**Product**
A battery-electric air taxi that takes off and lands vertically and carries two people.

**Who needs it and why**
- Our service crews lose hours on the road between remote sites.
- We build our own field equipment and will build, fly and maintain this aircraft ourselves.
- Outstations have hand tools, but no ovens or clean rooms.

**Volume**
- 60 aircraft a year.

**Payload and flight**
- Two people of 100 kg each, boarding from either side. It must also fly with one.
- Cruise at 180 km/h.
- Legs of 80 km, with three minutes of hover in all and a fifth of the charge left.
- Electrical system of 650 V nominal, able to deliver 220 kW continuously.

**Size and mass**
- Hangar bay: span up to 12 m, length up to 7.5 m, height up to 3.3 m, ready to fly.
- Empty mass 900 kg, batteries included.

**Safety**
- Any one motor, battery or control supply may fail, and the aircraft must still land under control.
- A full-load landing at 2.5 g must damage nothing.
- Gas from a failed battery must go overboard.

**Environment**
- Parked outdoors and flown in rain, from -10 to 40 °C.

**Must fit**
- Our ground charger: a DC inlet and a twin coolant coupling, each in a 74 mm hole, both on the right side.
- Our flight display: 350 x 210 x 24 mm, with M4 holes on a 75 mm square.

**Service**
- Two people change a lift motor at an outstation with hand tools.
- Damaged skin is patched on site.

## Design

**What has to be lifted**

The brief allows 900 kg empty plus 200 kg of people. Skin that is patched without an oven points to aluminium. Carbon would be lighter, but a sound repair needs controlled curing. My estimate for the aluminium aircraft is 1,035 kg empty, before cables and paint. I size everything for 1,235 kg, a weight of 12.1 kN.

**Why it has both rotors and a wing**

A wingless multicopter would hover the whole leg: 80 km at 180 km/h takes 27 minutes, which at 230 kW needs 102 kWh. That is more than the batteries I can carry. Tilting rotors would save the separate cruise drives, but every pivot and its actuator would join the list of single failures. So eight fixed rotors lift, a wing carries the cruise, and two ducted fans push.

Four rotors can't balance with one stopped. With six, one stopped and its opposite idling, the other four each carry half as much again. With eight, the remaining six carry a third more, 2.0 kN each.

The rotors are 2,090 mm across. On each side the booms stand 2,215 mm apart, so neighbouring discs clear each other by 125 mm and all lie inside the span.

**Lift drives**

With the laden centre of mass estimated at x 2,330 (aft of the nose), each front rotor lifts 1.64 kN and each rear one 1.39 kN. A front rotor's ideal power on its 3.43 m² disc is 23 kW. At 75% efficiency that is 31 kW, or about 150 N m near 1,990 rpm. The motor gives 170 N m continuously and 290 N m for 30 s, up to 2,400 rpm, so it drives directly. A gearbox would shrink the motor but add oil and another failure.

Each motor has two windings on different batteries. A 3208 double-row bearing takes thrust and blade moment, and a 6005 steadies the tail. A wheel under the rotor blows air down the housing's fins.

**Cruise fans**

The fan motors use the same laminations in an 80 mm stack instead of 105 mm. Torque follows length: 170 x 80/105 = 130 N m. At 4,600 rpm two fans take 125 kW. At 70% efficiency and 50 m/s that gives 1.75 kN of thrust.

**A wing that hangs from its front spar**

The booms load the wing at 1,850 and 4,065 mm from the centre. With the front rotors at 2.4 kN and the rear ones in balance, one side bends the root with 4.44 kN x (1.59 + 3.81) m = 24 kN m, measured from the root ribs. The rear spar is only 57 mm deep, so I give the front one the whole moment. Its 127 mm channel in 7075 has a net section modulus of 51,000 mm³ and reaches 470 MPa. The plates that splice it at the centre, with 49,000 mm³, reach 490 MPa. The yield is near 500. Away from the centre, where they aren't joined, the skins add a margin that I don't count.

A bare 0.76 mm upper skin, 448 mm wide between the spars, would buckle below 1 MPa. Out to the outer booms it therefore gets a 10 mm honeycomb core and a 0.38 mm liner.

**Tail and controls**

Two fins at 45° do the work of three surfaces and stand clear of the fans' jets. At 180 km/h and full deflection a ruddervator needs about 18 N m, with a hinge coefficient of 0.25. Each surface has two 20 N m actuators on different 28 V units, but it isn't shown that one is enough alone: the 2 N m to spare must also turn the dead one through its 150:1 gear. Hinge load and drag must be measured before release, and stronger actuators fitted if they pass 20 N m together. The ailerons are smaller and need less.

**Cabin and balance**

Side-by-side seats would put a lone pilot off centre. The seats stand in tandem, and two long battery packs hang under the floor. A tall pack in the nose and another behind the main frame set the balance. The display's 75 mm hole pattern goes into the nose frame.

Each side has two doors, and one handle turns a bar that catches both. An electric bolt is the second catch in flight. Acrylic panes about 1 m long grow 2.4 mm more than the frame over 50 K, as in full sun, or 1.2 mm at each end. They lie on an elastic bed 2.3 mm thick.

**Batteries and wiring**

Sixteen modules of 163 V and 29 Ah make four packs with 75.6 kWh in all. Each pack sits in a stainless box with a burst disc that opens at 0.2 bar into a hose overboard. On a long pack's lid that pressure pushes with 5.9 kN, so six bands hold the box.

Power leads climb through the main frame, pass through the ribs' windows and drop into the booms. Leads to the nose run in closed ducts beside the floor. The charger's two inlets sit on the right of the tail.

**Landing gear**

Oil struts would damp better, but they need seals and servicing. Two 15.88 mm bows of 7075 carry both main wheels. At 2.5 g a wheel takes 15.1 kN. Half of it on a 760 mm lever, over 17,100 mm³ square to the sloping bow, gives 335 MPa in each, and twist adds to that. The sum of both must still be worked out against the yield near 500. A knee on each keel takes the twist, because the wheels stand 74 mm behind the bows' middle.

**How the pieces are made at 60 a year**

- Skins: 5052 sheet pressed between matched tools. They are split so that each half leaves the tool, and bonded to the frames.
- Frames and ribs: laser-cut plate, which needs no tooling.
- Wing spars: extruded 7075 channel.
- Blades: 960 lift and 2,880 fan blades a year justify forging dies. Roots are machined afterwards.
- Pods, nose and wheel fairings: thermoformed ASA, with draft.
- Inverter covers: 600 a year, injection-moulded in flame-retardant PC.
- Hubs, shafts and flanges: turned.
- Bought: stators, magnets, bearings, actuators, cells, wheels, instruments and harnesses.

**Assembly and service**

Drives and inverters are built and tested on the bench. Then come keels, frames and gear, the floor with its packs, and the seats. The shelves and tail beam follow, then the fuselage skins and the wing, and on each side the wheel, fin, fan, doors and booms. At each end of a boom the rotor goes on last.

To change a lift motor, the crew takes off the rotor with six screws, the pod halves with four each, the inverter's cover with eight to free the leads, and the motor with four bolts. The blades stay clamped in their hub.

**Check against the brief**

- Volume of 60 a year: processes suit it; press tools and dies not costed.
- Payload of two people: to be tested. Hover needs an estimated 150 N m against 170, before cables and paint. Balance with one aboard is to be tested too.
- Boarding from either side: met, by a door beside each seat on both sides, about 0.9 m wide in front and 0.8 m behind.
- 180 km/h: to be tested. It needs drag below 1.75 kN.
- 80 km: to be tested. After reserve and hover 49 kWh remain, which at 70% efficiency allows 1.54 kN of drag.
- 650 V: met, 4 x 163 = 652 V. 220 kW: not shown. The 200 A fuses carry the 85 A a pack, but for 29 Ah cells that is 2.9 C, with no coolant flowing in flight. Their continuous rating must be confirmed, and cell heating is to be tested.
- Size: met, at 10.66 m span, 6.64 m length and 2.94 m height against 12, 7.5 and 3.3 m.
- 900 kg empty: missed, by at least 135 kg. That is partly the price of aluminium. All the skins together weigh less than that, so carbon ones would save only a part, and outstations couldn't patch them soundly. May the aircraft be heavier?
- One failure: missed. With a motor stopped at 15 °C, the hardest-worked one needs an estimated 220 N m at its top speed, which it holds for 30 s. That leaves nothing for control, and the pilot must land at once. At 40 °C the air is 8% thinner and the same thrust takes 2,500 rpm, so the lift motors must be wound for a higher speed, with some to spare for control and for the mass still to be added, and hold that torque until touchdown. Blades and inverters must be checked for it. A dead battery leaves four lift motors with one winding each: 4 x 170 + 4 x 85 = 1,020 N m continuously, against some 1,110 in hover. That is missed beyond 30 s too, so each winding must hold more. With a control supply dead, the other feeds every board and one actuator a surface, so the ruddervators decide.
- Landing at 2.5 g: missed. The inner wheel bearing sees 8.7 kN against a static rating of 6.55 kN, so bearings are changed after such a landing. The wheels must get taper roller bearings of the same 25 x 47 mm, which bear it but are 3 mm wider and need seals against rain and their play set.
- Battery gas overboard: hoses fitted; to be tested.
- Rain: seals and grommets fitted; to be tested. Temperature: to be tested.
- Charger and display: met, with both inlets in 74 mm holes on the right, and the display on four M4 screws in a 75 mm square.
- Motor change and skin patches: to be tried at an outstation.

Other weak spots: the gear has no damper but the tyres' scrub, so a drop test must show whether it needs one, and there is no parachute. Do you want one, at its cost in mass? In winged flight half the weight, 6.1 kN, on a 2.2 m lever bends the root with 13 kN m for each g, so the front spar alone holds about 1.8 g. Farther out the skins help in stronger gusts, but they aren't joined at the centre, so the splice there could bend. Light aircraft are built for 3.8 g. With the booms' own weight counted as relief, the front spar, its splices and the roof beams, which now bear 3.75 g, must take that at the final weight without yielding and half as much again without breaking, at a cost in mass, and a static test must show it. The model below still lacks all these changes, and the spar with its splices, roof beams, lift motors and wheel bearings must be in it before release.

design.py (build123d, millimetres) builds the pieces and their assembly, and ends with product, the parts list, where each made piece names the folder of its shop programs. Its other words: bodies: what moves as one, the first standing still; joins: how the copies of a body hold; joints: a tree, each at 0 in the pose drawn; stops: copies that meet at the end of a range; cables: drawn only; order: each copy with the way it comes from, and how far; show: about six seconds of the product at work; carries: the load of its use; yearly: how many are made in a year; spec: the ratings, loads, sizes and flows of such a product; drives: what moves each axis; tools: tool points with their payload; balances: it walks, flies, swims or balances. Part 1 of 7:

FILE: design.py
"""Lift-plus-cruise air taxi: eight lift rotors on four booms, two ducted fans, gull wing, V-tail.

x runs aft from the nose, y to the right wing, z up from the floor. Handed pieces are drawn for the
right side and mirrored for the left.
"""

import math
from bisect import bisect
from collections import defaultdict
from functools import cache
from itertools import count

from build123d import *


SKIN_T, WING_T, FAIRING_T, SIDE_T = 0.91, 0.76, 0.61, 1.52
POD_T, PANE_T, SCREEN_T = 2.0, 2.5, 4.0
LOWER_WING_T = 0.61
BED_T, BED_W = 2.3, 20  # the elastic bed under all glazing, in which a pane grows 1.2 at each end
SHELF_T, FLOOR_T, WEB_T, RIB_T, FRAME_T, LUG_T, PLATE_T, BOW_T = 2.28, 3.04, 3.04, 4.76, 6.35, 9.53, 12.7, 15.88
BOND, SEAM = 0.1, 0.6  # glue line; gap between two skins

# ---- Fuselage. Rows: x, half width, bottom, widest line, top, fullness
FUSELAGE_ROWS = [
    (0, 0, 615, 615, 615, 2.0), (100, 215, 425, 625, 845, 2.1), (400, 400, 320, 675, 1130, 2.3),
    (900, 540, 285, 780, 1432, 2.5), (1500, 610, 280, 900, 1658, 2.6), (2200, 625, 315, 1020, 1800, 2.7),
    (2950, 570, 432, 1110, 1778, 2.7), (3600, 455, 620, 1195, 1722, 2.6), (4200, 330, 838, 1265, 1670, 2.4),
    (4850, 220, 1058, 1320, 1612, 2.2), (5500, 135, 1245, 1360, 1532, 2.1), (5800, 75, 1325, 1375, 1455, 2.0),
    (5900, 0, 1380, 1380, 1380, 2.0)]
NOSE_X, MAIN_X, CONE_X, TAIL_X = 280, 2718, 3790, 5740  # skin joints
CAP_Z, SCREEN_Z, ROOF_Z, WAIST_Z = 660, 890, 1435, 1205  # top of the nose cap; bottom and top of the windscreen; seam on the flank
PITOT_Z, CHEEK_PROBE = 615, (110, 602)
SCREEN_HALF, LAP = 300, 25
OVAL_OUTER = [(293, 715), (440, 960), (800, 1210), (1450, 1420), (2270, 1512), (3150, 1495), (3640, 1358), (3740, 1200),
              (3640, 1025), (3330, 830), (2850, 650), (2050, 495), (1180, 436), (600, 493), (355, 590)]
OVAL_INNER = [(440, 770), (600, 1015), (1160, 1288), (1700, 1400), (2300, 1450), (3050, 1448), (3445, 1348), (3533, 1206),
              (3410, 1018), (2780, 728), (1900, 558), (1050, 526), (580, 595)]
FRONT_FLAT = [(345, 656), (651, 1184)]  # a short flat on the front light's rim, which it stands on while it is routed
DOOR_FRONT_X, DOOR_KNEE_Z, DOOR_TOP = 655, 1030, [(1108, 1447), (1705, 1492)]
PILLAR_X, PILLAR_Z, PILLAR_W, PILLAR_LEAN = 1682, 1090, 240, 19.5  # its middle, at the handle
DOOR_REAR_X, DOOR_GAP, DOOR_RANGE, HANDLE = 2630, 7, 70, (185, 40)
WINDOWS = {"Front door": [(900, 740), (1310, 740), (1490, 1290), (1180, 1230), (900, 1110)],
           "Rear door": [(1870, 780), (2460, 780), (2460, 1380), (2060, 1350)],
           "Rear": [(2770, 900), (3080, 1020), (3080, 1310), (2770, 1360)]}
WING_WELL = 470  # half width of the roof's opening for the wing
HATCH_X, HATCH_HALF = (945, 2005), 304  # belly opening for the floor packs
HATCH_SCREWS = [(x, y) for x in (1060, 1475, 1890) for y in (-320, 320)]
VENTRAL_ROWS = [(3900, 0, 800, 800, 800, 2), (4020, 70, 752, 830, 900, 2.2), (4250, 105, 795, 920, 1000, 2.4),
                (4470, 100, 845, 990, 1080, 2.4), (4590, 65, 925, 1020, 1090, 2.2), (4650, 0, 1035, 1035, 1035, 2)]
VENTRAL_VENT = (4370, 4490, 26, 46)
TAIL_LAP, TAIL_EASE = 40, 4250  # the tail skins reach that far under the cabin's, and are back in line at that x
# The fan inverters' air comes in over the ventral fairing and leaves by slots beside the ducts
TAIL_INLET, TAIL_OUTLET, TAIL_OUTLET_Z, OUTLET_H = (4150, 4330, 45), (4830, 4990), (1170, 1195, 1220), 14
TAIL_HATCH, TAIL_HATCH_SCREWS = (4090, 4370, 130), [(x, y) for x in (4110, 4230, 4350) for y in (-143, 143)]  # over those inverters
# Straps join the right and the left skins: from x, to x, on top or underneath
STRAPS, STRAP_W = {"Roof strap": (990, 1700, 1), "Back strap": (2980, 4060, 1), "Tail strap": (4400, 5735, 1), "Keel strap": (2035, 3930, -1), "Lower tail strap": (4660, 5735, -1)}, 40
INLETS, CHARGE_HOLE = {"Charging inlet": (4150, 1260), "Coolant inlet": (4000, 1260)}, 74  # both on the right of the tail
VENTS, VENT_D = {"Floor": (820, 150), "Nose": (480, 240), "Rear": (3900, 150)}, 25  # where the packs vent overboard

# ---- Wing, in a frame that droops with its outer part. Rows: y, nose x, nose z, tail x, tail z, thickness
BOOM_Y, WING_Z, DROOP = (1850, 4065), 1918, 1.06
WING_TE, WING_TIP = 2950, 5330
WING_ROWS = [(-200, 1744, -318, WING_TE, -376, 0.14), (300, 1772, -228, WING_TE, -281, 0.14), (800, 1800, -138, WING_TE, -186, 0.14),
             (1250, 1825, -57, WING_TE, -100, 0.14), (1600, 1844, 0, WING_TE, -32, 0.14), (1900, 1861, 0, WING_TE, -32, 0.14),
             (2400, 1889, 0, WING_TE, -32, 0.14), (3200, 1934, 0, WING_TE, -32, 0.14), (4000, 1978, 0, WING_TE, -32, 0.14),
             (4600, 2012, 0, WING_TE, -32, 0.14), (4950, 2031, 0, WING_TE, -32, 0.14), (5110, 2040, 0, WING_TE, -32, 0.14),
             (5210, 2090, -2, WING_TE, -36, 0.14), (5280, 2330, -20, WING_TE, -48, 0.13), (5315, 2620, -40, WING_TE, -58, 0.13),
             (WING_TIP, 2870, -59, WING_TE, -64, 0.13)]
WING_CAMBER, WING_JOINT = 0.02, 2650
KEEL_GAP = 4  # between the two lower skins, inside the fuselage
FILLET_PULL = (0, 1, 0.1)
# Root fillet. Rows: x, height on the fuselage, y on the wing
FILLET_ROWS = [(1800, 1668, 385), (1900, 1590, 520), (2150, 1562, 690), (2500, 1562, 720), (2780, 1585, 640), (2940, 1640, 480)]
AILERON_X, AILERON_Y, AILERON_R, AILERON_RANGE = 2720, (4210, 4880), 31, 20

# ---- Booms, in a frame on the front rotor's axis. Pod rows run from a rotor's axis toward the wing
ROTOR_X, BOOM_Z, BOOM_PITCH, ROTOR_SPACING = 765, -155, 2.6, 3430
BOOM_SPLIT, POD_X, POD_TOP, POD_BOTTOM = -20, 650, 142, -101
POD_VENT, POD_VENT_X = 9, {"Front": (-180, 170), "Rear": (0, 200)}  # two staggered rows in each flank
POD_VENTS = {end: [(x + POD_VENT * row, 15 * row) for row in range(2) for x in range(*span, 2 * POD_VENT)] for end, span in POD_VENT_X.items()}
POD_NECK = [(0, 150, -108, BOOM_SPLIT, 185, 2.6), (140, 142, -102, BOOM_SPLIT, 143, 2.6), (330, 116, -98, BOOM_SPLIT, 109, 2.6),
            (500, 102, -98, BOOM_SPLIT, 101, 2.6), *[(x, 100, -98, BOOM_SPLIT, 100, 2.6) for x in (POD_X, 750, 850)]]
POD_ROWS = {"Front": [(-445, 0, BOOM_SPLIT, BOOM_SPLIT, BOOM_SPLIT, 2), (-390, 58, -60, BOOM_SPLIT, 24, 2.1), (-260, 112, -85, BOOM_SPLIT, 80, 2.3),
                      (-130, 141, -100, BOOM_SPLIT, 140, 2.5), *POD_NECK],
            "Rear": [(-255, 0, BOOM_SPLIT, BOOM_SPLIT, BOOM_SPLIT, 2.2), (-220, 72, -76, BOOM_SPLIT, 62, 2.4), (-125, 132, -100, BOOM_SPLIT, 143, 2.6), *POD_NECK]}

# ---- Fins, in a frame on the trailing edge. Rows as for the wing
FIN_ROOT, FIN_ANGLE, FIN_SWEEP, FIN_SPAN = (5657, 0, 1430), 45, 18.3, 2105
FIN_ROWS = [(-400, -835, 0, 0, 0, 0.14), (2400, -420, 0, 0, 0, 0.14)]
RUDDER_X, RUDDER_Y, RUDDER_R, RUDDER_RANGE = -180, (330, 1800), 23, 25

# ---- Fans, in a frame on the duct's axis at its lip, with y along the pylon
FAN_AT, PYLON_DROOP = (4700, 850, 1208), 9.4
DUCT_ROWS = [(45, 443), (140, 450), (330, 440), (540, 407)]  # x, outer radius
DUCT_R, BARREL_T, LIP_LAP = 405, FAIRING_T, 15  # the bore; the lip laps on it and on the outer skins
PYLON_ROWS = [(-760, -190, 0, 535, 0, 0.15), (-380, 120, 0, 535, 0, 0.25)]

# ---- Landing gear
MAIN_WHEEL, MAIN_TYRE = (2840, 1000, 165), (330, 102)
NOSE_WHEEL, NOSE_TYRE = (445, 0, 75), (150, 50)
LEG_ROWS = [(200, 2400, 485, 3060, 540, 0.17), (1000, 2630, 238, 2920, 312, 0.29)]
LEG_BLEND = (0.16, 24, 14)  # share of the span that flares at each end, and how far at the fuselage and at the wheel fairing
LEG_PULLS = {1: (-0.9, 0.3, 1), -1: (-0.75, -0.1, -1)}
# Wheel fairings. Rows run down from the top, the nose wheel's up from the floor: depth or height, half width, front, widest line, rear, fullness
SPAT_TOP, SPAT_BOTTOM, SPAT_SEAM = 392, 62, 0.15
SPAT_ROWS = [(0, 0, 60, 60, 60, 2.4), (20, 52, -95, 40, 225, 2.5), (75, 92, -200, 10, 250, 2.6), (165, 108, -262, 0, 258, 2.6),
             (260, 100, -205, 0, 258, 2.6), (340, 86, -160, 0, 250, 2.6), (400, 76, -130, 0, 242, 2.6)]
NOSE_SPAT_Z = (48, 347)
NOSE_SPAT_ROWS = [(-60, 0, 0, 0, 0, 2.3), (0, 72, -92, -8, 80, 2.3), (48, 82, -112, -8, 98, 2.3), (150, 90, -120, -5, 150, 2.3),
                  (270, 100, -130, 0, 225, 2.3), (340, 116, -146, 0, 290, 2.3), (420, 140, -170, 0, 370, 2.3)]
SPAT_HOLE, SPAT_CLEATS, CLEAT_CROWN = (52, 116, -138, -10), (110, 270), 0.4  # for the gear bows; depths and crown of the cleats that the outer half is screwed to

# ---- Blades. Rows: radius, chord, thickness, pitch angle, drop of the middle, fullness, lean of the thickest point
LIFT_BLADE = [(55, 76, 38, 0, 0, 5, 0), (90, 76, 38, 0, 0, 5, 0), (125, 76, 37, 0, 0, 5, 0), (165, 80, 26, 6, 0, 3, 0.2), (240, 122, 17, 19, 6, 2, 0.5),
              (335, 178, 13, 21, 14, 2, 0.55), (470, 156, 10.5, 16, 7, 2, 0.55), (640, 126, 8.5, 12, 2, 2, 0.55), (800, 96, 7, 10, 0, 2, 0.5),
              (920, 66, 5.5, 9, 0, 2, 0.4), (1000, 34, 4.5, 8, 0, 2, 0.3), (1045, 12, 3.5, 8, 0, 2, 0.2)]
FAN_BLADE = [(81, 20, 11, 0, 0, 5, 0), (97, 20, 11, 0, 0, 5, 0), (112, 20, 11, 0, 0, 5, 0), (124, 22, 9.5, 8, 0, 3, 0), (142, 40, 8, 44, 0, 2, 0.2),
             (185, 54, 6.5, 48, 0, 2, 0.3), (260, 58, 5.5, 39, 0, 2, 0.3), (335, 56, 4.8, 32, 0, 2, 0.3), (401, 52, 4.2, 27, 0, 2, 0.3)]
LIFT_CAMBER = 0.035  # a rotor lifts 1.5 kN at 1900 rpm and 2.2 kN at 2300
BLADE_EDGE, BLADE_PAD, BLADE_BOLTS, BLADE_BOLT, CLAMP_SIZE = 1, 34, (85, 20), 16, (226, 80)
FAN_BLADES, FAN_PAD = 24, 10
FAN_BOLT_R, FAN_BOLT, FAN_RING_R = (90, 104), 6, 82
HUB_D, HUB_T, HUB_SKIRT = 240, 10, 33
HUB_VENT, HUB_VENT_R, HUB_VENT_ANGLES = 40, 90, (58, 90, 122)  # the motor's air comes in beside the blades
CONE_L = {"Spinner": 180, "Tail cone": 140}

# ---- Screws: clearance hole, head diameter, socket, nut across flats, nut height (ISO 273, ISO 4762, ISO 10511)
SCREWS = {3: (3.4, 5.5, 2.5, 5.5, 4), 4: (4.5, 7, 3, 7, 5), 5: (5.5, 8.5, 4, 8, 6), 6: (6.6, 10, 5, 10, 7), 8: (8.4, 13, 6, 13, 9.2),
          10: (10.5, 16, 8, 16, 11.4), 12: (12.5, 18, 10, 18, 14.4), 16: (16.5, 24, 14, 24, 19.6)}
PITCH = {3: 0.5, 4: 0.7, 5: 0.8, 6: 1, 8: 1.25, 10: 1.5, 12: 1.75, 16: 2, 20: 1.5, 22: 1.5}
CLEAR = {d: row[0] for d, row in SCREWS.items()}
FITTED = {d: d + 0.1 for d in SCREWS}  # holes of bolts that work in shear
# A shear bolt's plain shank fills its grip, and the washer under its nut takes the shank's end: length of the thread; the washer (ISO 7089)
SHEAR_THREAD, PLAIN_WASHERS = {6: 10, 8: 13, 10: 16, 12: 20, 16: 26}, {8: (8.4, 16, 1.6), 10: (10.5, 20, 2), 12: (13, 24, 2.5), 16: (17, 30, 3)}
# Rubber grommets by their cable: the hole is that much wider, and the flange again; thickness of the flange, length of the neck
GROMMET = (4, 3, 1.5)
FIT, SLIP, PRESS, LEAD_IN = 0.05, 0.12, 0.02, 0.6
HEAD_SEAT = 0.25  # a screw's head bears by its rim on a thermoformed wall, which leans and has draft

# ---- Drive. z runs along the shaft from the housing's lower end, x toward the beam
HOUSING_H, CORE_R, MOTOR_R, SPIGOT_D, SPIGOT_H = 140, 99, 112, 192, 4
COOLING_FIN, FIN_R, FINS, TIE_R, TIE_L, TIE_ANGLES, VANE_ANGLES = 3, 125, 10, 105, 160, range(36, 360, 72), range(72, 360, 72)
EAR_T, EAR_X, EAR_H, BEAM_END, BEAM_Z, LEAD_Z, LEAD_Y = 6, 178, 80, 115, 23, 131, 8.5
MOUNT_BOLTS = [(x, z) for x in (132, 164) for z in (13, 59)]
STATOR, MAGNETS, STACK_Z, COILS, COIL_END = (190, 150), (148, 132), (20, 125), 24, 10
CORE_BORE, STATOR_SEAT = 188, 102  # the extrusion's bore is the stator's shoulder; length of the seat above it
COWL_Z, COWL_MOUTH, COWL_ANGLES, COWL_SCREW_Z = (84, 170, 205), (160, 184), (36, 180, 324), 100  # rim, shoulder, top; inlet and top diameters
COOLING_WHEEL, WHEEL_Z, WHEEL_BLADES, FLANGE_NECK = 200, (166, 201), 12, 60
FLANGE_T, WHEEL_BOLT_R, WHEEL_BOSS, CARRIER_HOLE = 12, 40, (13, 15), (24, 45)  # boss: diameter and height; hole: diameter and radius
THRUST_BEARING, THRUST_Z = (40, 80, 30.2), 182  # 3208; z of its top
TAIL_BEARING, TAIL_BEARING_Z = (25, 47, 12), -14  # 6005
SEAL, SEAL_Z, RESOLVER, RESOLVER_Z, RESOLVER_LEAD = (50, 68, 8), 188, (12, 52, 16), -33, 21
KEY_SEAT, KEY, KEY_Z, KEY_DEPTH, KEYWAY_TO, KEY_ANGLES = 32, (10, 8, 28), (15, 203), 5, 19.3, (0, 180)  # DIN 6885, two in each hub
CARRIER_Z, SHAFT_TOP, FLANGE_Z, FLANGE_D, PILOT_D, HUB_BOLT_R, CAP_BOLT_R = (0, 30), 222, 230, 118, 60, 48, 31
SHIELD_T, TOP_SHIELD_T, WASHERS = 6, 10, {"Shaft washer": 40, "Axle washer": 31, "Link washer": 48}
DRIVE_Z, FAN_DRIVE_X = -62, 387  # its place on a boom and in a duct
# Both motors have the same laminations, so their torque goes with the stack: its length, rated and peak N m, top speed in rpm
MOTORS = {"Lift": (STACK_Z[1] - STACK_Z[0], 170, 290, 2400), "Fan": (80, 130, 220, 4600)}

# ---- Inverter. x runs along the beam, z up from its top
SINK_L, SINK_H, SINK_BASE, SINK_SKIRT, SINK_BOLTS = 220, 39, 6, 28, [(-70, -20), (70, -20)]
SINK_WALL, SINK_FIN, SINK_FINS, SINK_PITCH, SINK_FAN, SINK_FAN_BOLT = 2, 1.6, 12, 6, (40, 28), 36  # fan: size and depth; y and z of its screws
MODULE, MODULE_X, MODULE_BOLT_Y, CAPACITOR, CAPACITOR_X = (62, 72, 18), (-64, 2), 30, (52, 34, 30), 69
CAPACITOR_Y, SINK_LEDGE = 19, (54, 4)  # the ledge that the cover is screwed to: half width, thickness
# The cover shuts modules, capacitors and board in against the weather: size, wall, flange, edge radius, draft; its seal, free and squeezed
HOOD, HOOD_WALL, HOOD_FLANGE, HOOD_R, HOOD_DRAFT, HOOD_SEAL = (210, 92, 42), 2, 3, 6, 1.5, (1.5, 1.2)
HOOD_SCREWS = [(x, y) for x in (-99, -33, 33, 99) for y in (-50, 50)]
HOOD_WAYS = {"phase": (8, -60, 14), "signal": (6, -78, 29), "sensor": (4, 10, 29), "supply": (10, CAPACITOR_Y, 17)}  # cable, place along the wall, height
DRIVER_BOARD, DRIVER_X, BOARD_BOSS, BOARD_T = (128, 68), -31, (24, 18), 1.6
FLIGHT_BOARD, FLIGHT_HOLES, STANDOFF_H, FLIGHT_BOARDS = (130, 90), (60, 40), 20, 3

# ---- Beams of booms, pylons, nose and tail
BEAM_W, BEAM_H, BEAM_T, BEAM_R = 76.2, 101.6, 2.4, 3
BOOM_BEAM_Z, HANGER_BOLTS = DRIVE_Z + BEAM_Z, (1480, 1540, 1820, 1880)
POD_FORMERS, BOOM_FORMERS, BOOM_WAY = (185, 630), (670, 1020, 2300, 2760), (64, -20, 30)  # the cable way: y, z, diameter
WEB_HOLE, BOOM_WEB_HOLES = 50, [*range(470, 600, 100), *range(740, 1000, 100), *range(1100, 1400, 100)]  # lightening holes, from each end
TAIL_WEB_HOLES = [*range(2900, 3750, 100), *range(3870, 4100, 100), *range(4500, 4950, 100), 5500, 5600]
INVERTER_X, PHASE_WAY = POD_FORMERS[0] + 2 + SINK_L / 2, (58, 64, 14)  # its air and its leads leave through the first former
POD_INLETS, POD_INLET = [(x, y) for x in range(450, 600, 20) for y in (-52, 52)], 13  # for the inverter's air, in the pod's underside
CLEAT, CLEAT_SCREW_Z, CLEAT_ANGLES = (12.7, 14, 25.4), 7, (8, 0)  # on the formers, for the screws of the pod's halves
# Sleeves take the bolts' clamping force across the hollow beams: wall, diameter, hole in the beam, length
SLEEVES = {"Motor sleeve": (3, 14.287, 14.5, BEAM_W + 2 * BOND), "Hanger sleeve": (2.8, 15.875, 16, BEAM_W), "Pylon sleeve": (3, 14.287, 14.5, BEAM_H)}
NOSE_BEAM, NOSE_BEAM_Z = (350, 945), 399
TAIL_BEAM, TAIL_BEAM_Z, TAIL_WAY = (MAIN_X - 12, 5760), 1390, (110, 1440, 44)  # the cable way: y, z, diameter
PYLON_X = FAN_AT[0] + FAN_DRIVE_X - BEAM_Z
PYLON_ROOT, PYLON_BOLTS, PYLON_RIB, PYLON_HOLE_Z, PYLON_WAY = -650, (-630, -545), -490, (1277, 1353), (205, 0, 24)
DUCT_RINGS, VANE_X = (DUCT_ROWS[0][0] + WEB_T / 2, 290), (262, 382)

# ---- Fuselage frames
NOSE_RING_X, NOSE_FRAME_X, BAY_X, TAIL_FRAME_X, TAIL_RING_X = 276, 582, (930, 2020), (4400, 5725), 5748
DASH_Z, NOSE_SHELF_Z, FLOOR_Z, SHELF_Z, FRAME_TOP = 1000, 560, 505, 1060, 1588
KEEL_Y, KEEL_TAB, REAR_KEEL_H, FLOOR_X = 308, (455, 495), 100, (590, 2690)
ROOF_BEAM_Y, ROOF_BEAM_Z, ROOF_TAB, WING_BOLTS = 247, (1500, 1572), (1520, 1555), (2250, 2630)
ROOF_TAIL, ROOT_RIB_Y = (1524, 1548), ROOF_BEAM_Y + (PLATE_T + FRAME_T) / 2  # behind the main frame a roof beam is only a tie
PACK_FRAME_X, SHELF_END, NOSE_SHELF_HALF, TONGUE = 362, 3640, 300, (150, 76, 195)  # the nose shelf's tongues: y, width, x of their ends
CABLE_DUCT, CABLE_DUCT_X, CABLE_DUCT_Y = (50.8, 38.1, 1), (640, 2640), 345  # beside each edge of the floor: width, height, wall
POST_HALF, POST_WAY_Z, FAN_INVERTER_X = 60, 1200, TAIL_FRAME_X[0] - 2 - SINK_L / 2  # the main frame's post holds the tail beam's front end
HOOP_X, HOOP_DEPTH, SHELF_TABS, TAB_W = PILLAR_X - 35, 50, (-200, 0, 200), 60

# ---- Wing structure
# Spars: x of the web's back, way of the flanges, knee y, z, depth inside and outside the knee, flange width, flange thickness inside and outside
SPARS = {"Front": (2230, 1, 1585, 7, (127, 101.6), 50.8, (8, 4)), "Rear": (2678, -1, 1605, -8, (57.15, 57.15), 38.1, (3, 3))}
SPAR_WEB, SPAR_SLOPE, SPAR_GAP, SPLICE_EDGE = {"Front": 4, "Rear": 3}, 10.5, 16, 18
# Splices at the centre and at the knee: bolt, the bolts' distances from a spar's end and their heights
SPLICE_BOLTS = {("Front", "centre"): (12, (25, 375), (-32, 0, 32)), ("Front", "knee"): (12, (25, 265), (-24, 24)),
                ("Rear", "centre"): (10, (25, 145), (0,)), ("Rear", "knee"): (10, (25, 145), (0,))}
# Their plates, on the web's back and inside the channel, which put the front bolts in double shear: thickness, depth in the middle and at the ends
SPLICES = {("Front", "centre"): {"splice": (PLATE_T, 146, 96), "doubler": (LUG_T, 108, 96)}, ("Front", "knee"): {"splice": (LUG_T, 130, 84), "doubler": (FRAME_T, 90, 84)},
           ("Rear", "centre"): {"splice": (PLATE_T, 53, 40)}, ("Rear", "knee"): {"splice": (PLATE_T, 53, 40)}}
INNER_RIBS, OUTER_RIBS, TIP_RIB = (750, 1250), (2135, WING_JOINT, 3170, 3690), 5110
HANGER_LEGS, HANGER_ARCH, SPAR_WAY_Y, LIGHT_Y = ((2200, 2335), (2560, 2692)), -45, 4160, (5170, 5290)
POWER_X, SIGNAL_X, ROOT_WAY_Y = (2350, 20), (2495, 12), (165, 215)  # the cables' lanes: first x and pitch
# Out to the outer booms the upper skin is a sandwich, so that it doesn't buckle: a honeycomb core and a liner lie under it, ahead of and between the spars
CORE_T, LINER_T, SANDWICH_Y, SANDWICH_NOSE = 10, 0.38, ((275, 2630), (2670, 4015)), 70  # y on the inner and the outer skin; distance from the nose
SANDWICH_X = {"nose": (None, 2214), "box": (2284, 2630)}
# Angles tie both skins to both spars: leg and angle of the bend. Straps back the seam at the nose
ANGLES = {"Front tie": (45, 90), "Upper rear tie": (25, 79), "Lower rear tie": (25, 87)}
ANGLE_L, ANGLE_FLANGE, ANGLE_BEND, NOSE_STRAP = 230, 15, 1, (18, 90)  # strap: inner radius, angle
ANGLE_Y = (585, 882, 1118, 2013, 2265, 2505, 2790, 3030, 3310, 3550, 3845, 4380, 4710)
NOSE_STRAP_Y = (*ANGLE_Y, 1400, 1650, 4082)
SURFACE_GAP, ACTUATOR, ACTUATOR_BOLT, DRIVE_SQUARE = 3, (40, 150, 30), 28, 14  # actuator: diameter, length, pilot
PINCH_X, PINCH_SEAT, PINCH_NOTCH, PINCH_SLIT = 18, 12, 10, 2  # an end rib is slit, and an M5 screw clamps it on the actuator's square
# A screwed cover lies over each actuator, that far from the end of its control surface
COVER, COVER_HOLE, COVER_SCREW, COVER_R, COVER_AT = (112, 192), (80, 160), (48, 56), 2600, 105

# ---- Fin structure
FIN_SPAR, FIN_SPAR_T, FIN_SPAR_X, FIN_SPAR_ROOT, FIN_BOLTS = 44.45, 3, -285, 90, (115, 275)
SPAR_BLOCK = (38.1, 25.4)  # flat bar
FIN_RIBS, YOKE_ARM, YOKE_SLOT_Z, FIN_WAY_X, FIN_WAY_D = (820, 1310), (62, 40), 1450, -380, 20  # the arm's width at its root and its tip
FIN_BOLT = 12

# ---- Gear structure
BOW_GAP, BOW_SLOPE, BOW_TIP, BOW_CREST = 57.15, 16.8, (917, 305), 172  # tip: y and z; y of the bend
BOW_DEPTH, BOW_BOLTS, LEG_RIBS, LEG_WAY_X = (84, 46), (80, 240), (560, 800), 2834
BOW_NOTCH = [(MAIN_X - 10, 285), (LEG_WAY_X, 285), (LEG_WAY_X, 398), (2760, 420), (MAIN_X - 10, 420)]  # in the flank skin, under the leg's skins
BOW_X = [MAIN_X + FRAME_T / 2 + BOW_T / 2 + k * (BOW_T + BOW_GAP) for k in range(2)]
BLOCK, BLOCK_BOLTS, LINK_BOLT_X, SPACER = (95, 44.45), (-40, -78), 14, (25.4, 6.35)
TENON_H, BOW_CORNER = 24, 3.5  # the bows' ends reach through the drop link and take the wheel's load and drag off its screws
# A knee on each keel reaches through an ear on both bows, so that the main frame isn't twisted
KNEE_Y, KNEE_TONGUE, KNEE_BOLTS, EAR_HALF = KEEL_Y + (RIB_T + FRAME_T) / 2, (535, 615), [(2245, 487), (2450, 487), (2670, 478)], 22
LINK_T, AXLE_SEAT, AXLE_COLLAR, AXLE_NECK = 19.05, 40, 48, 31  # link and axle bear a landing at 3.5 g
BRAKE, BRAKE_BOLT_R, RIM_D, WHEEL_BEARING_Y = (130, 34), 42, 152, (-28, 24)
TRAIL, SWIVEL_RANGE, STEM, STEM_T, STEM_TOP, STOP_R = 15, 45, 31.75, 3, 478, 35
FORK_W, FORK_Z, FORK_BEND, FORK_BAR, FORK_END = 56, 157, 7, 63.5, 59
STEM_HOLE = 32  # the stem reaches through the fork's crown and is welded underneath, clear of the spring's seat
SPRING, SPRING_SEAT, NOSE_STROKE, POST = (38.5, 52), (32, 54), 20, (14.287 - 2 * 3, 14.287, 28)  # bores and diameters; the stop posts' height
SLEEVE_D, BUSH = 46, (36, 42, 20, 3)  # bush: seat, flange, length, flange thickness

# ---- Doors. Hinges: x and y of the axis, way along the door, heights
HINGE_ROOM, HINGE_PIN, NECK_R, NECK_W, NECK_FOOT = 28, 10, 114, 22, 215
HINGES = {"Front": (NOSE_FRAME_X + RIB_T / 2 + HINGE_ROOM, 390, 1, (720, 950)), "Rear": (MAIN_X - FRAME_T / 2 - HINGE_ROOM, 520, -1, (900, 1300))}
DOOR_RIBS, DOOR_RIB = {"Front": (690, 140, 760), "Rear": (750, 140, 940)}, (46, 11)  # z, and ends from the hinge; depth and rail
DOOR_SEAL = (4, 1.2, 10)  # thickness; how far the door presses it in; how far it reaches behind the door and its neighbours
LUG_W, LATCH_DEPTH, LATCH_BAR, LATCH_SQUARE, LATCH_HOLE = 36, 76, (330, 36), 10, 38.1
LATCH_RAMP, LATCH_BARREL = (11, 5), 20  # both edges of the bar are ramps, which draw a door in from 5 ajar: run and rise
# Two ribs hook behind the hoop and carry a plate, which backs the bar close to both keepers: y from the spindle and half length; size of the plate; its tabs
LATCH_RIB, LATCH_PLATE, LATCH_TAB = (19, 95), (220, 58), (70, 20)
# In flight an electric bolt stands in each keeper as a second catch: x from the spindle, depth; the bolt's diameter and stroke; case; its screws
LOCK_AT, LOCK_BOLT, LOCK_STROKE, LOCK_CASE, LOCK_SCREW = (155, 43), 8, 22, (22, 55), 16
LOCK_WAYS = {"Front": (-66, -35), "Rear": (30, -35)}  # grommets in both ribs keep the locks' leads behind the plate, out of the bar's sweep

# ---- Packs, seats and equipment
# Two long packs hang under the floor, a tall one stands in the nose and one hangs behind the main frame. That puts the centre of mass ahead of the wing's
# neutral point. Length, width and height of the box; the places of its bands, and their depth at the sides; heights of the side screws, the socket and the union
PACKS = {"Floor": (1040, 282, 137.5), "Tall": (590, 282, 290)}
PACK_BANDS = {"Floor": ((-480, -290, -95, 95, 290, 480), 7), "Tall": ((-250, -85, 85, 250), 8)}
PACK_HOLES = {"Floor": ((-45, -120), -68, -112), "Tall": ((-110, -190, -275), -50, -265)}
PACK_WALL, PACK_BEND, PACK_LAP, PACK_BOLT_Y, PACK_BAR, PACK_RAIL, PACK_POST = 0.46, 2, 20, 90, (12.7, 9.525, 260), 14, 50
PACK_LEG = 225  # the longest leg of a wrapper that the brake's ram clears; a tall pack's lid reaches down to it
SOCKET_D, UNION_D, COLD_PLATE_T, CELL_MODULE = 32, 12, 5, (215, 274, 130)
PACK_CELLS, PACK_GEAR, CONTACTOR_Y = {"Floor": -488, "Tall": -263}, {"Floor": (417, 474), "Tall": (186, 60)}, 90  # x of the first module; of contactors and fuse, and of the monitor
PACK_X, PACK_Y = {"Floor": sum(BAY_X) / 2, "Nose": 428.5, "Rear": 2873}, 150
SEAT_X, SEAT_Z, SEAT_W, SEAT_PAN, SEAT_BACK, SEAT_ANGLES, SEAT_BEND = (1560, 2360), 590, 480, 440, 900, (6, 13), 6
SEAT_T, SEAT_TABS, SEAT_TAB = 2.28, [(False, 90), (False, 350), (True, 90), (True, 400), (True, 760)], 40  # tabs: on the back or the pan, how far from the corner
CUSHION, CUSHION_R = 50, 18
# A four-point harness: the sewn loops of its lap belt lie in the slots of two anchor plates on the rails, its shoulder straps go through the back and round a bar
WEBBING, LAP_BELT_X, SHOULDER, HARNESS_BAR = (50, 2), -90, (65, 660), (19.05, 18)  # shoulder: y, and how far up the back; bar: diameter, and how far behind it
ANCHOR, ANCHOR_BEND, ANCHOR_SLOT = (72, 12, 16, 40), (32, 5), (21, 6)  # the lap belt's steel plates: width, below and above the screw, leg; angle, radius; place on the leg, width
RAIL, RAIL_Y, RAIL_X, SEAT_BOLTS = (12.7, 25.4), 200, (1130, 2540), (-380, LAP_BELT_X, 110)
RAIL_SCREWS = (1150, 1215, 1420, 1630, 1710, 1940, 2060, 2230, 2430, 2510)
STICK_X, DISPLAY, DISPLAY_Z, VESA, STOP_AT = 1030, (350, 210, 24), 885, 75, (240, 900)
STOP_GUARD = (63.5 - 2 * 2, 63.5, 42)  # a collar that stands 10 proud of the button
# Boxes that are screwed on from below: size, and their places on the rear or the nose shelf
BOXES = {"Junction box": ((200, 110, 90), [(2900, y) for y in (65, -65, 195, -195)]), "Converter": ((200, 130, 60), [(3160, -150), (3160, 150)]),
         "Backup battery": ((110, 90, 100), [(3570, -190), (3570, 190)]), "Satellite receiver": ((70, 70, 24), [(234, -TONGUE[0]), (234, TONGUE[0])]),
         "Power unit": ((160, 110, 45), [(3400, -190), (3400, 190)])}
COMPUTER_AT, ALTIMETER, ALTIMETER_Z = (3420, 0), (80, 100, 50), 490
CONTACTOR, FUSE, MONITOR, HOSE = (66, 66, 72), (40, 90, 40), (28, 220, 120), 22
COOLANT_HOSE = 14


# ================================================================ Surfaces

RIGHT, LEFT, UP, DOWN, FAR = 1, -1, 1, -1, 7000
SIDE, PLAN, END = Plane.XZ, Plane.XY, Plane.YZ


def sind(angle):
    return math.sin(math.radians(angle))


def cosd(angle):
    return math.cos(math.radians(angle))


def tand(angle):
    return math.tan(math.radians(angle))


def spread(first, last, count):
    return [first + (last - first) * k / count for k in range(count + 1)]


def root(f, low, high):
    """Where f changes its sign between low and high."""
    rising = f(low) < 0
    for _ in range(30):
        middle = (low + high) / 2
        low, high = (middle, high) if (f(middle) < 0) == rising else (low, middle)
    return (low + high) / 2


def fair(xs, ys):
    """The curve that a batten takes through the given points."""
    h = [b - a for a, b in zip(xs, xs[1:])]
    lean, load, bend = [0], [0], [0] * len(xs)
    for k in range(1, len(h)):
        pivot = 2 * (h[k - 1] + h[k]) - h[k - 1] * lean[-1]
        load.append((6 * ((ys[k + 1] - ys[k]) / h[k] - (ys[k] - ys[k - 1]) / h[k - 1]) - h[k - 1] * load[-1]) / pivot)
        lean.append(h[k] / pivot)
    for k in range(len(h) - 1, 0, -1):
        bend[k] = load[k] - lean[k] * bend[k + 1]

    def value(x):
        k = min(max(bisect(xs, x) - 1, 0), len(h) - 1)
        b = (x - xs[k]) / h[k]
        a = 1 - b
        return a * ys[k] + b * ys[k + 1] + ((a ** 3 - a) * bend[k] + (b ** 3 - b) * bend[k + 1]) * h[k] ** 2 / 6
    return value


def spline(points, closed=False):
    return Edge.make_spline([Vector(p) for p in points], periodic=closed, parameters=list(range(len(points) + closed)))


def arcs(points):
    """A curve through an odd number of points, as the chain of arcs that a machine follows."""
    return [Edge.make_three_point_arc(*points[k:k + 3]) for k in range(0, len(points) - 2, 2)]


def closed(curve, *corners):
    """The face inside a chain of edges and the straight lines that lead from its end, over the corners, to its start."""
    face = Face(Wire([*curve, *Wire.make_polygon([curve[-1] @ 1, *corners, curve[0] @ 0], close=False).edges()]))
    return face if face.normal_at().Z > 0 else -face


def slab(outer, inner):
    """The solid between two grids of points."""
    pairs = [(spline(a), spline(b)) for a, b in zip(outer, inner)]
    loops = [Wire([a, Edge.make_line(a @ 1, b @ 1), b, Edge.make_line(b @ 0, a @ 0)]) for a, b in pairs]
    ends = [Face.make_surface_from_curves(*pairs[k]) for k in (0, -1)]
    return Solid(Shell([*Shell.make_loft(loops).faces(), *ends])).fix()


class Surface:
    """point(u, v) gives the surface; at(u, v, out) what lies so far outside it."""

    def normal(self, u, v, step=1e-4):
        a = [q - p for p, q in zip(self.point(u - step, v), self.point(u + step, v))]
        b = [q - p for p, q in zip(self.point(u, v - step), self.point(u, v + step))]
        n = (a[1] * b[2] - a[2] * b[1], a[2] * b[0] - a[0] * b[2], a[0] * b[1] - a[1] * b[0])
        return tuple(c / math.hypot(*n) for c in n)

    def at(self, u, v, out=0):
        return tuple(p + out * n for p, n in zip(self.point(u, v), self.normal(u, v))) if out else self.point(u, v)

    def sheet(self, grid, outer, inner, pull=None, cam_way=None):
        """The wall between two offsets. Its edges are square, or lie along the pull of the press that trims them; a side cam may trim the last."""
        face = grid
        for last in (pull, cam_way or pull) if pull else ():
            face = list(zip(*self.sheared(face, outer - inner, Vector(pull), Vector(last))))
        return slab(*([[self.at(u, v, out) for u, v in row] for row in rows] for rows, out in ((face, outer), (grid, inner))))

    def sheared(self, grid, wall, first, last):
        """The grid with its first and last row slid to where a cut along the pull leaves the wall; a wall that lies along the pull stays square."""
        def way(here, there):
            """The step from one point toward another: in space, and in u and v for each millimetre."""
            step = [(b - a) / 100 for a, b in zip(here, there)]
            run = Vector(self.point(here[0] + step[0], here[1] + step[1])) - Vector(self.point(*here))
            return run, [c / run.length for c in step]

        def slides(row, beside, pull):
            for k, (here, inward) in enumerate(zip(row, beside)):
                across = (way(here, row[k + 1]) if k + 1 < len(row) else way(here, row[k - 1]))[0].cross(pull).normalized()
                slope = way(here, inward)[0].normalized().dot(across)
                yield -wall * across.dot(Vector(self.normal(*here))) * slope ** 3 / (slope ** 4 + 0.001)
        ends, onward = list(zip(slides(grid[0], grid[1], first), slides(grid[-1], grid[-2], last))), [*grid[1:], grid[-2]]
        return [[[p + rate * (b if t == 1 else a * (1 - t) - b * t) for p, rate in zip(here, way(here, there)[1])] for here, there, (a, b) in zip(row, beside, ends)]
                for row, beside, t in zip(grid, onward, spread(0, 1, len(grid) - 1))]


class Hull(Surface):
    """A body along x with round ends. u runs from 0 to pi along it, v round it from the top over +y."""

    def __init__(self, rows, open_end=False):
        self.start, self.length = rows[0][0], (rows[-1][0] - rows[0][0]) * (2 if open_end else 1)
        curves = [fair([self.u(row[0]) for row in rows], column) for column in list(zip(*rows))[1:]]
        self.row = cache(lambda u: [curve(u) for curve in curves])

    def u(self, x):
        return math.acos(min(max(1 - 2 * (x - self.start) / self.length, -1), 1))

    def point(self, u, v):
        half, bottom, middle, top, n = self.row(u)
        s, c = math.sin(v), math.cos(v)
        r = (abs(s) ** n + abs(c) ** n) ** (-1 / n)
        return self.start + self.length * (1 - math.cos(u)) / 2, half * r * s, middle + (top - middle if c > 0 else middle - bottom) * r * c

    def locate(self, point):
        """u and v of the surface beside a point, and how far the point lies outside."""
        u = min(max(self.u(point[0]), 0.02), math.pi - 0.02)
        half, bottom, middle, top, _ = self.row(u)
        v = math.atan2(point[1] / half, (point[2] - middle) / (top - middle if point[2] > middle else middle - bottom))
        return u, v, sum((p - q) * n for p, q, n in zip(point, self.point(u, v), self.normal(u, v)))

    def outside(self, point):
        return self.locate(tuple(point))[2]

    def side(self, x, z, out=0):
        """The point on the +y side at x and z."""
        return Vector(x, root(lambda y: self.outside((x, y, z)) - out, 0, 2000), z)

    def level(self, x, y, up, out=0):
        """The point on top (up = 1) or underneath (up = -1) at x and y."""
        middle = self.row(self.u(x))[2]
        return Vector(x, y, root(lambda z: self.outside((x, y, z)) - out, middle, middle + up * 2000))

    def facing(self, point):
        return Vector(self.normal(*self.locate(tuple(point))[:2]))

    def stations(self, x0, x1, step):
        u0, u1 = max(self.u(x0), 0.02), min(self.u(x1), math.pi - 0.02)
        return spread(u0, u1, max(round((u1 - u0) / step), 6))

    def patch(self, x0, x1, v0, v1):
        """A grid from x0 to x1, and from v0 to v1 in degrees."""
        round_it = spread(math.radians(v0), math.radians(v1), max(round((v1 - v0) / 6), 6))
        return [[(u, v) for v in round_it] for u in self.stations(x0, x1, 0.05)]

    def solid(self, x0, x1, out=0, step=0.06, seam=math.pi):
        rings = [[self.at(u, v, out) for v in spread(seam, seam + 2 * math.pi, 40)[:-1]] for u in self.stations(x0, x1, step)]
        for k in (0, -1):
            rings[k] = [(sum(p[0] for p in rings[k]) / len(rings[k]), y, z) for _, y, z in rings[k]]
        return Solid.make_loft([Wire([spline(ring, closed=True)]) for ring in rings])


class Foil(Surface):
    """A wing along y that follows its rows smoothly. u counts the rows; v is 0 at the nose, 1 and -1 at the tail above and below."""

    def __init__(self, rows, wall, camber=0):
        self.last, self.camber, self.edge = len(rows) - 1, camber, wall + BOND / 2
        self.rows = [[2 * a - b for a, b in zip(rows[0], rows[1])], *rows, [2 * a - b for a, b in zip(rows[-1], rows[-2])]]

    @cache
    def row(self, u):
        k = min(max(int(u), 0), self.last - 1)
        t = u - k
        weights = ((1 - t) ** 3, 3 * t ** 3 - 6 * t * t + 4, -3 * t ** 3 + 3 * t * t + 3 * t + 1, t ** 3)
        return [sum(w * c for w, c in zip(weights, column)) / 6 for column in zip(*self.rows[k:k + 4])]

    @cache
    def u(self, y):
        return root(lambda u: self.row(u)[0] - y, 0, self.last)

    def profile(self, v):
        """Share of the chord, and half thickness as a share of the thickness (NACA four-digit)."""
        s = v * v
        return s, 5 * (0.2969 * abs(v) - 0.126 * s - 0.3516 * s ** 2 + 0.2843 * s ** 3 - 0.1036 * s ** 4)

    def point(self, u, v):
        y, x0, z0, x1, z1, thick = self.row(u)
        s, half = self.profile(v)
        middle = z0 + s * (z1 - z0) + 4 * self.camber * s * (1 - s) * (x1 - x0)
        return x0 + s * (x1 - x0), y, middle + math.copysign(1, v) * (half * thick * (x1 - x0) + self.edge * s)

    def normal(self, u, v):
        return tuple(-c for c in super().normal(u, v))

    def locate(self, x, y, up):
        u = self.u(y)
        return u, up * root(lambda v: self.point(u, v)[0] - x, 0, 1)

    def outside(self, point):
        """How far a point lies outside."""
        x, y, z = point
        u = self.u(y)
        gap = lambda v: math.dist(self.point(u, v)[::2], (x, z))
        near = min(spread(-1, 1, 25), key=gap)
        v = root(lambda v: gap(v + 1e-4) - gap(v - 1e-4), near - 0.08, near + 0.08)
        return sum((p - q) * n for p, q, n in zip((x, y, z), self.point(u, v), self.normal(u, v)))

    def middle(self, x, y):
        return Vector(x, y, sum(self.point(*self.locate(x, y, up))[2] for up in (1, -1)) / 2)

    def chordwise(self, up):
        """v along one face, closer at the nose."""
        return [up * (0.002 + 0.998 * t ** 1.4) for t in spread(0, 1, 20)]

    def meets(self, gap, v, u0=0, u1=None):
        """u at which the line v crosses gap(point) = 0."""
        return root(lambda u: gap(Vector(self.point(u, v))), u0, self.last if u1 is None else u1)

    def patch(self, up, first, last, count):
        """A grid on one face between two ends, each a value of u or a function of v."""
        ends = [(v, *(end(v) if callable(end) else end for end in (first, last))) for v in self.chordwise(up)]
        return [[(a + (b - a) * t, v) for v, a, b in ends] for t in spread(0, 1, count)]


class OvalFoil(Foil):
    def profile(self, v):
        return math.sin(v * math.pi / 2) ** 2, abs(math.sin(v * math.pi)) / 2


class Blade(Foil):
    """A twisted blade along x, with its nose toward +y. v is 0 at the nose, 1 and -1 at the tail."""

    def point(self, u, v):
        r, chord, thick, pitch, drop, full, lean = self.row(u)
        s, chord = math.cos(v * math.pi), chord - 2 * BLADE_EDGE
        half = (thick / 2 - BLADE_EDGE) * max(1 - abs(s) ** full, 0) ** 0.5 * (1 + lean * s) / (1 + lean ** 2 / 2)
        arch = self.camber * chord * (1 - s * s) * (5 - full) / 3  # none in the square root
        return r, s * chord / 2 * cosd(pitch), s * chord / 2 * sind(pitch) - drop + (arch + math.copysign(half, v)) / cosd(pitch)

    def face(self, u, up):
        """Points on one face from nose to tail; they lie round the core at the radius of the edges."""
        points = []
        for v in (up * (0.15 * t + 0.85 * t * t * (3 - 2 * t)) for t in spread(0, 1, 20)):
            _, dy, dz = (Vector(self.point(u, v + 1e-4)) - Vector(self.point(u, v - 1e-4))).normalized() if 0 < abs(v) < 0.999 else (0, 0, 1 - 2 * abs(v))
            points.append(Vector(self.point(u, v)) + Vector(0, dz, -dy) * BLADE_EDGE)
        return points

    def solid(self, stations):
        return Solid.make_loft([Wire([spline(self.face(u, up)) for up in (UP, DOWN)]) for u in stations])


class Joggled(Surface):
    """A surface that eases out of line between two places along an axis, so that its skin laps on the next one."""

    def __init__(self, base, axis, start, end, rise):
        self.base, self.normal = base, base.normal
        self.rise = lambda point: rise * sind(90 * min(max((tuple(point)[axis] - start) / (end - start), 0), 1)) ** 2

    def point(self, u, v):
        return self.base.at(u, v, self.rise(self.base.point(u, v)))

    def outside(self, point):
        return self.base.outside(point) - self.rise(point)


class Flared(Surface):
    """One face of the leg, which flares into the fuselage at u = 0 and into the wheel fairing at u = 1."""

    def __init__(self, up):
        self.up, turns = up, spread(0, 1, 12)
        gaps = (FUSELAGE.outside, lambda p: SPAT.outside(moved(SPAT_AT.inverse(), p)))
        meets = lambda end, v: root(lambda u: gaps[end](self.raised(u, v, self.rise(end, v))) - 1.5, 0.6 * end, 1)
        self.ends = [fair(turns, [meets(end, up * max(v, 0.002)) for v in turns]) for end in (0, 1)]

    def rise(self, u, v):
        (share, at_root, at_wheel), s = LEG_BLEND, v * v
        return at_root * (1 - s * s) * max(1 - u / share, 0) ** 2.5 + at_wheel * 4 * s * (1 - s) * max(1 - (1 - u) / share, 0) ** 2.5

    def raised(self, u, v, rise):
        """A point of the leg, moved outward within its section."""
        nx, _, nz = LEG.normal(u, v)
        return tuple(Vector(LEG.point(u, v)) + Vector(nx, 0, nz).normalized() * rise)

    def point(self, u, v):
        first, last = (end(abs(v)) for end in self.ends)
        return self.raised(first + (last - first) * u, v, self.rise(u, v))

    def normal(self, u, v):
        return tuple(-c for c in super().normal(u, v))


class BoomSide(Surface):
    """The boom between its pods. u is x."""

    def point(self, u, v):
        return u, *PODS["Front"].point(PODS["Front"].u(POD_X), v)[1:]

    def patch(self, x0, x1, v0, v1):
        return [[(x, math.radians(v)) for v in spread(v0, v1, 24)] for x in (x0, x1)]


class DuctSide(Surface):
    """The outside of a duct. u is x."""
    radius = staticmethod(fair(*zip(*DUCT_ROWS)))

    def point(self, u, v):
        return u, self.radius(u) * math.sin(v), self.radius(u) * math.cos(v)

    def outside(self, point):
        return math.hypot(point.Y, point.Z) - self.radius(point.X)


class Fillet(Surface):
    """The blend between the fuselage's shoulder and the underside of the wing. u is x in metres."""

    def __init__(self, rows):
        self.low, self.wide = (fair([r[0] / 1000 for r in rows], [r[k] for r in rows]) for k in (1, 2))

    @cache
    def handles(self, u):
        x, z, y = 1000 * u, self.low(u), self.wide(u)
        a, b = FUSELAGE.side(x, z, BOND + FAIRING_T), under_wing(x, y)
        up, inward = (FUSELAGE.side(x, z + 1, BOND + FAIRING_T) - a).normalized(), (under_wing(x, y - 1) - b - Vector(0, 0, tand(0.3))).normalized()
        return [tuple(p) for p in (a, a + up * 0.55 * (b - a).length, b + inward * 0.8 * (b - a).length, b)]

    def point(self, u, v):
        weights = ((1 - v) ** 3, 3 * v * (1 - v) ** 2, 3 * v * v * (1 - v), v ** 3)
        return tuple(sum(w * c for w, c in zip(weights, column)) for column in zip(*self.handles(u)))

    def normal(self, u, v):
        return tuple(-c for c in super().normal(u, v, 1e-3))


def moved(frame, point):
    return (frame * Pos(point)).position


def turned(frame, way):
    return moved(frame, way) - frame.position


def seated(place, probes, way, room):
    """The place, pushed that way until the first of its probes has no room left."""
    spots, push = [moved(place, probe) for probe in probes], 0
    for _ in range(3):
        push += min(room(spot + way * push) for spot in spots)
    return Pos(way * push) * place


def other_side(place):
    """The same place on the other side of the aircraft."""
    origin, x, z = (Vector(p.X, -p.Y, p.Z) for p in (place.position, turned(place, (1, 0, 0)), turned(place, (0, 0, 1))))
    return Plane(origin, x, z).location


def polar(r, angle):
    return r * cosd(angle), r * sind(angle)


def both(points):
    """The right half of an outline, closed by its mirror image."""
    return [*points, *[(-a, b) for a, b in points[::-1]]]


def corners(a, b):
    return [(i * a, j * b) for i in (-1, 1) for j in (-1, 1)]


FUSELAGE, VENTRAL = Hull(FUSELAGE_ROWS), Hull(VENTRAL_ROWS)
PODS = {end: Hull(rows, open_end=True) for end, rows in POD_ROWS.items()}
SPAT, NOSE_SPAT = Hull(SPAT_ROWS, open_end=True), Hull(NOSE_SPAT_ROWS, open_end=True)
BOOM, DUCT = BoomSide(), DuctSide()
WING, FIN = Foil(WING_ROWS, WING_T, WING_CAMBER), Foil(FIN_ROWS, FAIRING_T)
TAIL = Joggled(FUSELAGE, 0, TAIL_EASE, CONE_X + TAIL_LAP, -SKIN_T - BOND)
WING_SKIN_T = {UP: WING_T, DOWN: LOWER_WING_T}  # the inside of both lies WING_T under the surface
INNER_WING = {up: Joggled(WING, 1, OUTER_RIBS[0], WING_JOINT - LAP, wall + BOND) for up, wall in WING_SKIN_T.items()}
LEG, PYLON = Foil(LEG_ROWS, FAIRING_T), OvalFoil(PYLON_ROWS, FAIRING_T)
BLADES = {"Lift": Blade(LIFT_BLADE, 0, LIFT_CAMBER), "Fan": Blade(FAN_BLADE, 0)}

WING_AT = Pos(0, BOOM_Y[0], WING_Z) * Rot(-DROOP, 0, 0) * Pos(0, -BOOM_Y[0], 0)
BOOM_IN_WING = [Pos(ROTOR_X, y, BOOM_Z) * Rot(0, -BOOM_PITCH, 0) for y in BOOM_Y]
FIN_AT = Pos(FIN_ROOT) * Rot(FIN_ANGLE, 0, 0) * Rot(0, 0, -FIN_SWEEP)
DUCT_AT = Pos(FAN_AT) * Rot(-PYLON_DROOP, 0, 0)
SPAT_AT = Pos(*MAIN_WHEEL[:2], SPAT_TOP) * Rot(0, 90, 0)

NOSE_SPAT_AT = Pos(NOSE_WHEEL[0], 0, 0) * Rot(0, 90, 0) * Rot(0, 0, 180)
FAN_DRIVE_AT = Plane((FAN_DRIVE_X, 0, 0), (0, -1, 0), (-1, 0, 0)).location
HOOP_AT = Plane((HOOP_X, 0, PILLAR_Z), (0, 1, 0), (cosd(PILLAR_LEAN), 0, -sind(PILLAR_LEAN)))
BLOCK_AT = Pos(sum(BOW_X) / 2, *BOW_TIP) * Rot(-BOW_SLOPE, 0, 0)

# The yoke lies in the plane of both fin spars, on their front faces
FIN_WAY = turned(FIN_AT, (0, 1, 0))
YOKE_NORMAL = Vector(FIN_WAY.Z, 0, -FIN_WAY.X).normalized()
FIN_SPAR_AT = Plane(moved(FIN_AT, (FIN_SPAR_X, 0, 0)), YOKE_NORMAL, YOKE_NORMAL.cross(FIN_WAY)).location
YOKE_AT = Plane(moved(FIN_SPAR_AT, (-(FIN_SPAR + PLATE_T) / 2, -FIN_SPAR_AT.position.Y / FIN_WAY.Y, 0)), (0, 1, 0), YOKE_NORMAL)


def under_wing(x, y):
    return moved(WING_AT, WING.at(*WING.locate(x, y, -1), LOWER_WING_T - WING_T + BOND + FAIRING_T))


# ================================================================ Sketch helpers

def handed(make):
    """A piece drawn for the right side; make(LEFT) is its mirror image."""
    make = cache(make)
    return cache(lambda side, *sizes: make(*sizes) if side == RIGHT else make(*sizes).mirror(Plane.XZ))


def outline(points, plane=PLAN, radius=0):
    face = Face(Wire.make_polygon([(a, b, 0) for a, b in points]))
    face = face if face.normal_at().Z > 0 else Face(Wire.make_polygon([(a, b, 0) for a, b in points[::-1]]))
    return plane * (face.fillet_2d(radius, face.vertices()) if radius else face)


def window(a0, a1, b0, b1, plane=PLAN, radius=0):
    return outline([(a0, b0), (a1, b0), (a1, b1), (a0, b1)], plane, radius)


def smooth(points, plane=PLAN):
    """A face inside a closed curve through the points."""
    turn = sum(a[0] * b[1] - a[1] * b[0] for a, b in zip(points, points[1:] + points[:1]))
    return plane * Face(Wire([Edge.make_spline([Vector(a, b, 0) for a, b in points[::1 if turn > 0 else -1]], periodic=True)]))


def disc(a, b, d, plane=PLAN):
    return plane * Face(Wire([Edge.make_circle(d / 2, Plane((a, b, 0)))]))


def through(face, mode):
    extrude(face, amount=FAR, both=True, mode=mode)


def bore(at, along, d, depth=20):
    """A drilled hole, centred on a point of a thin wall."""
    add(Solid.make_cylinder(d / 2, depth, Plane(Vector(at) - Vector(along) * depth / 2, z_dir=along)), mode=Mode.SUBTRACT)


# ================================================================ Fuselage skins

@cache
def oval(inner=False, grow=0):
    """The oval on the cabin's side, seen from the side."""
    face = smooth(OVAL_INNER if inner else OVAL_OUTER)
    if grow:
        edge = face.edge()
        turns = [(edge.position_at(t), edge.tangent_at(t)) for t in spread(0, 1, 90)[:-1]]
        face = smooth([(p.X + grow * t.Y, p.Y - grow * t.X) for p, t in turns])
    return SIDE * face


def fuselage_sheet(x0, x1, v0, v1, outer=0, wall=SKIN_T, surface=FUSELAGE):
    return surface.sheet(FUSELAGE.patch(x0 - 40, x1 + 40, v0, v1), outer, outer - wall)


def wing_well():
    nose = [WING.row(WING.u(y))[1] - 3 for y in (0, WING_WELL)]
    return outline([(nose[0], -10), (WING_TE + 3, -10), (WING_TE + 3, WING_WELL), (nose[1], WING_WELL)])


def nose_leg_opening():
    """Where the nose leg's fairing passes the belly."""
    gap = lambda x, v: FUSELAGE.outside(moved(NOSE_SPAT_AT, NOSE_SPAT.at(NOSE_SPAT.u(x), v, 2)))
    spots = [moved(NOSE_SPAT_AT, NOSE_SPAT.at(NOSE_SPAT.u(root(lambda x: gap(x, v), 200, 400)), v, 2)) for v in spread(0, 2 * math.pi, 32)[:-1]]
    return smooth([(p.X, p.Y) for p in spots])


def on_skin(x, y, up=DOWN):
    """Where a screw or a vent meets the skin on top or underneath, and its way out."""
    spot = FUSELAGE.level(x, y, up, TAIL.rise((x, y, 0)) * (x > CONE_X))
    return spot, FUSELAGE.facing(spot)


@handed
def make_belly_skin():
    with BuildPart() as part:
        add(fuselage_sheet(NOSE_X, MAIN_X, 84, 186))
        through(window(NOSE_X + SEAM, MAIN_X - SEAM / 2, 0, CAP_Z - SEAM, SIDE) - oval(grow=-LAP), Mode.INTERSECT)
        through(window(0, FAR, SEAM / 2, FAR) - window(*HATCH_X, -HATCH_HALF, HATCH_HALF, radius=8) - nose_leg_opening(), Mode.INTERSECT)
        for x, y in HATCH_SCREWS[1::2]:
            bore(*on_skin(x, y), CLEAR[5])
        bore(*on_skin(*VENTS["Floor"]), VENT_D)
    return part.part


@cache
def make_left_belly_skin():
    with BuildPart() as part:
        add(make_belly_skin(LEFT))
        bore(*on_skin(VENTS["Nose"][0], -VENTS["Nose"][1]), VENT_D)
    return part.part


@cache
def make_belly_cover():
    with BuildPart() as part:
        add(fuselage_sheet(HATCH_X[0] - LAP, HATCH_X[1] + LAP, 138, 222, SKIN_T + 0.1))
        through(window(HATCH_X[0] - LAP, HATCH_X[1] + LAP, -HATCH_HALF - 32, HATCH_HALF + 32, radius=30), Mode.INTERSECT)
        for x, y in HATCH_SCREWS:
            bore(*on_skin(x, y), CLEAR[5])
    return part.part


@handed
def make_screen_post():
    with BuildPart() as part:
        add(fuselage_sheet(NOSE_X, DOOR_TOP[0][0] + 60, 18, 96))
        back = [(DOOR_FRONT_X + LAP, CAP_Z), (DOOR_FRONT_X + LAP, DOOR_KNEE_Z - LAP), (DOOR_TOP[0][0] + 2 * LAP, ROOF_Z - SEAM)]
        through(outline([(NOSE_X + SEAM, CAP_Z), *back, (NOSE_X + SEAM, ROOF_Z - SEAM)], SIDE) - oval(grow=-LAP), Mode.INTERSECT)
        through(window(0, FAR, SCREEN_HALF - LAP, FAR), Mode.INTERSECT)
    return part.part


@handed
def make_roof_skin():
    with BuildPart() as part:
        add(fuselage_sheet(880, MAIN_X, -6, 66))
        through(window(0, MAIN_X - SEAM / 2, ROOF_Z, FAR, SIDE) - oval(grow=-LAP), Mode.INTERSECT)
        through(window(0, FAR, SEAM / 2, FAR) - wing_well(), Mode.INTERSECT)
    return part.part


@handed
def make_back_skin():
    with BuildPart() as part:
        add(fuselage_sheet(MAIN_X, CONE_X, -6, 96))
        through(window(MAIN_X + SEAM / 2, CONE_X + WEB_T / 2, WAIST_Z + SEAM / 2, FAR, SIDE) - oval(grow=-LAP), Mode.INTERSECT)
        through(window(0, FAR, SEAM / 2, FAR) - wing_well(), Mode.INTERSECT)
    return part.part


@handed
def make_flank_skin():
    with BuildPart() as part:
        add(fuselage_sheet(MAIN_X, CONE_X, 78, 186))
        through(window(MAIN_X + SEAM / 2, CONE_X + WEB_T / 2, 0, WAIST_Z - SEAM / 2, SIDE) - oval(grow=-LAP), Mode.INTERSECT)
        through(window(0, FAR, SEAM / 2, FAR) - outline(BOW_NOTCH), Mode.INTERSECT)
    return part.part


def yoke_slot():
    """Side view of the tail skin's slot for the fin yoke."""
    x, z, lean = YOKE_AT.origin.X, YOKE_AT.origin.Z, -YOKE_NORMAL.Z / YOKE_NORMAL.X
    half = (PLATE_T / 2 + SEAM) / YOKE_NORMAL.X
    return outline([(x + way * half + (height - z) * lean, height) for way, height in ((-1, YOKE_SLOT_Z), (1, YOKE_SLOT_Z), (1, 1700), (-1, 1700))], SIDE)


def fin_way():
    """Where the fin's cables leave the tail boom."""
    return moved(FIN_AT, (FIN_WAY_X, root(lambda y: FUSELAGE.outside(moved(FIN_AT, (FIN_WAY_X, y, 0))), -100, 300), 0))
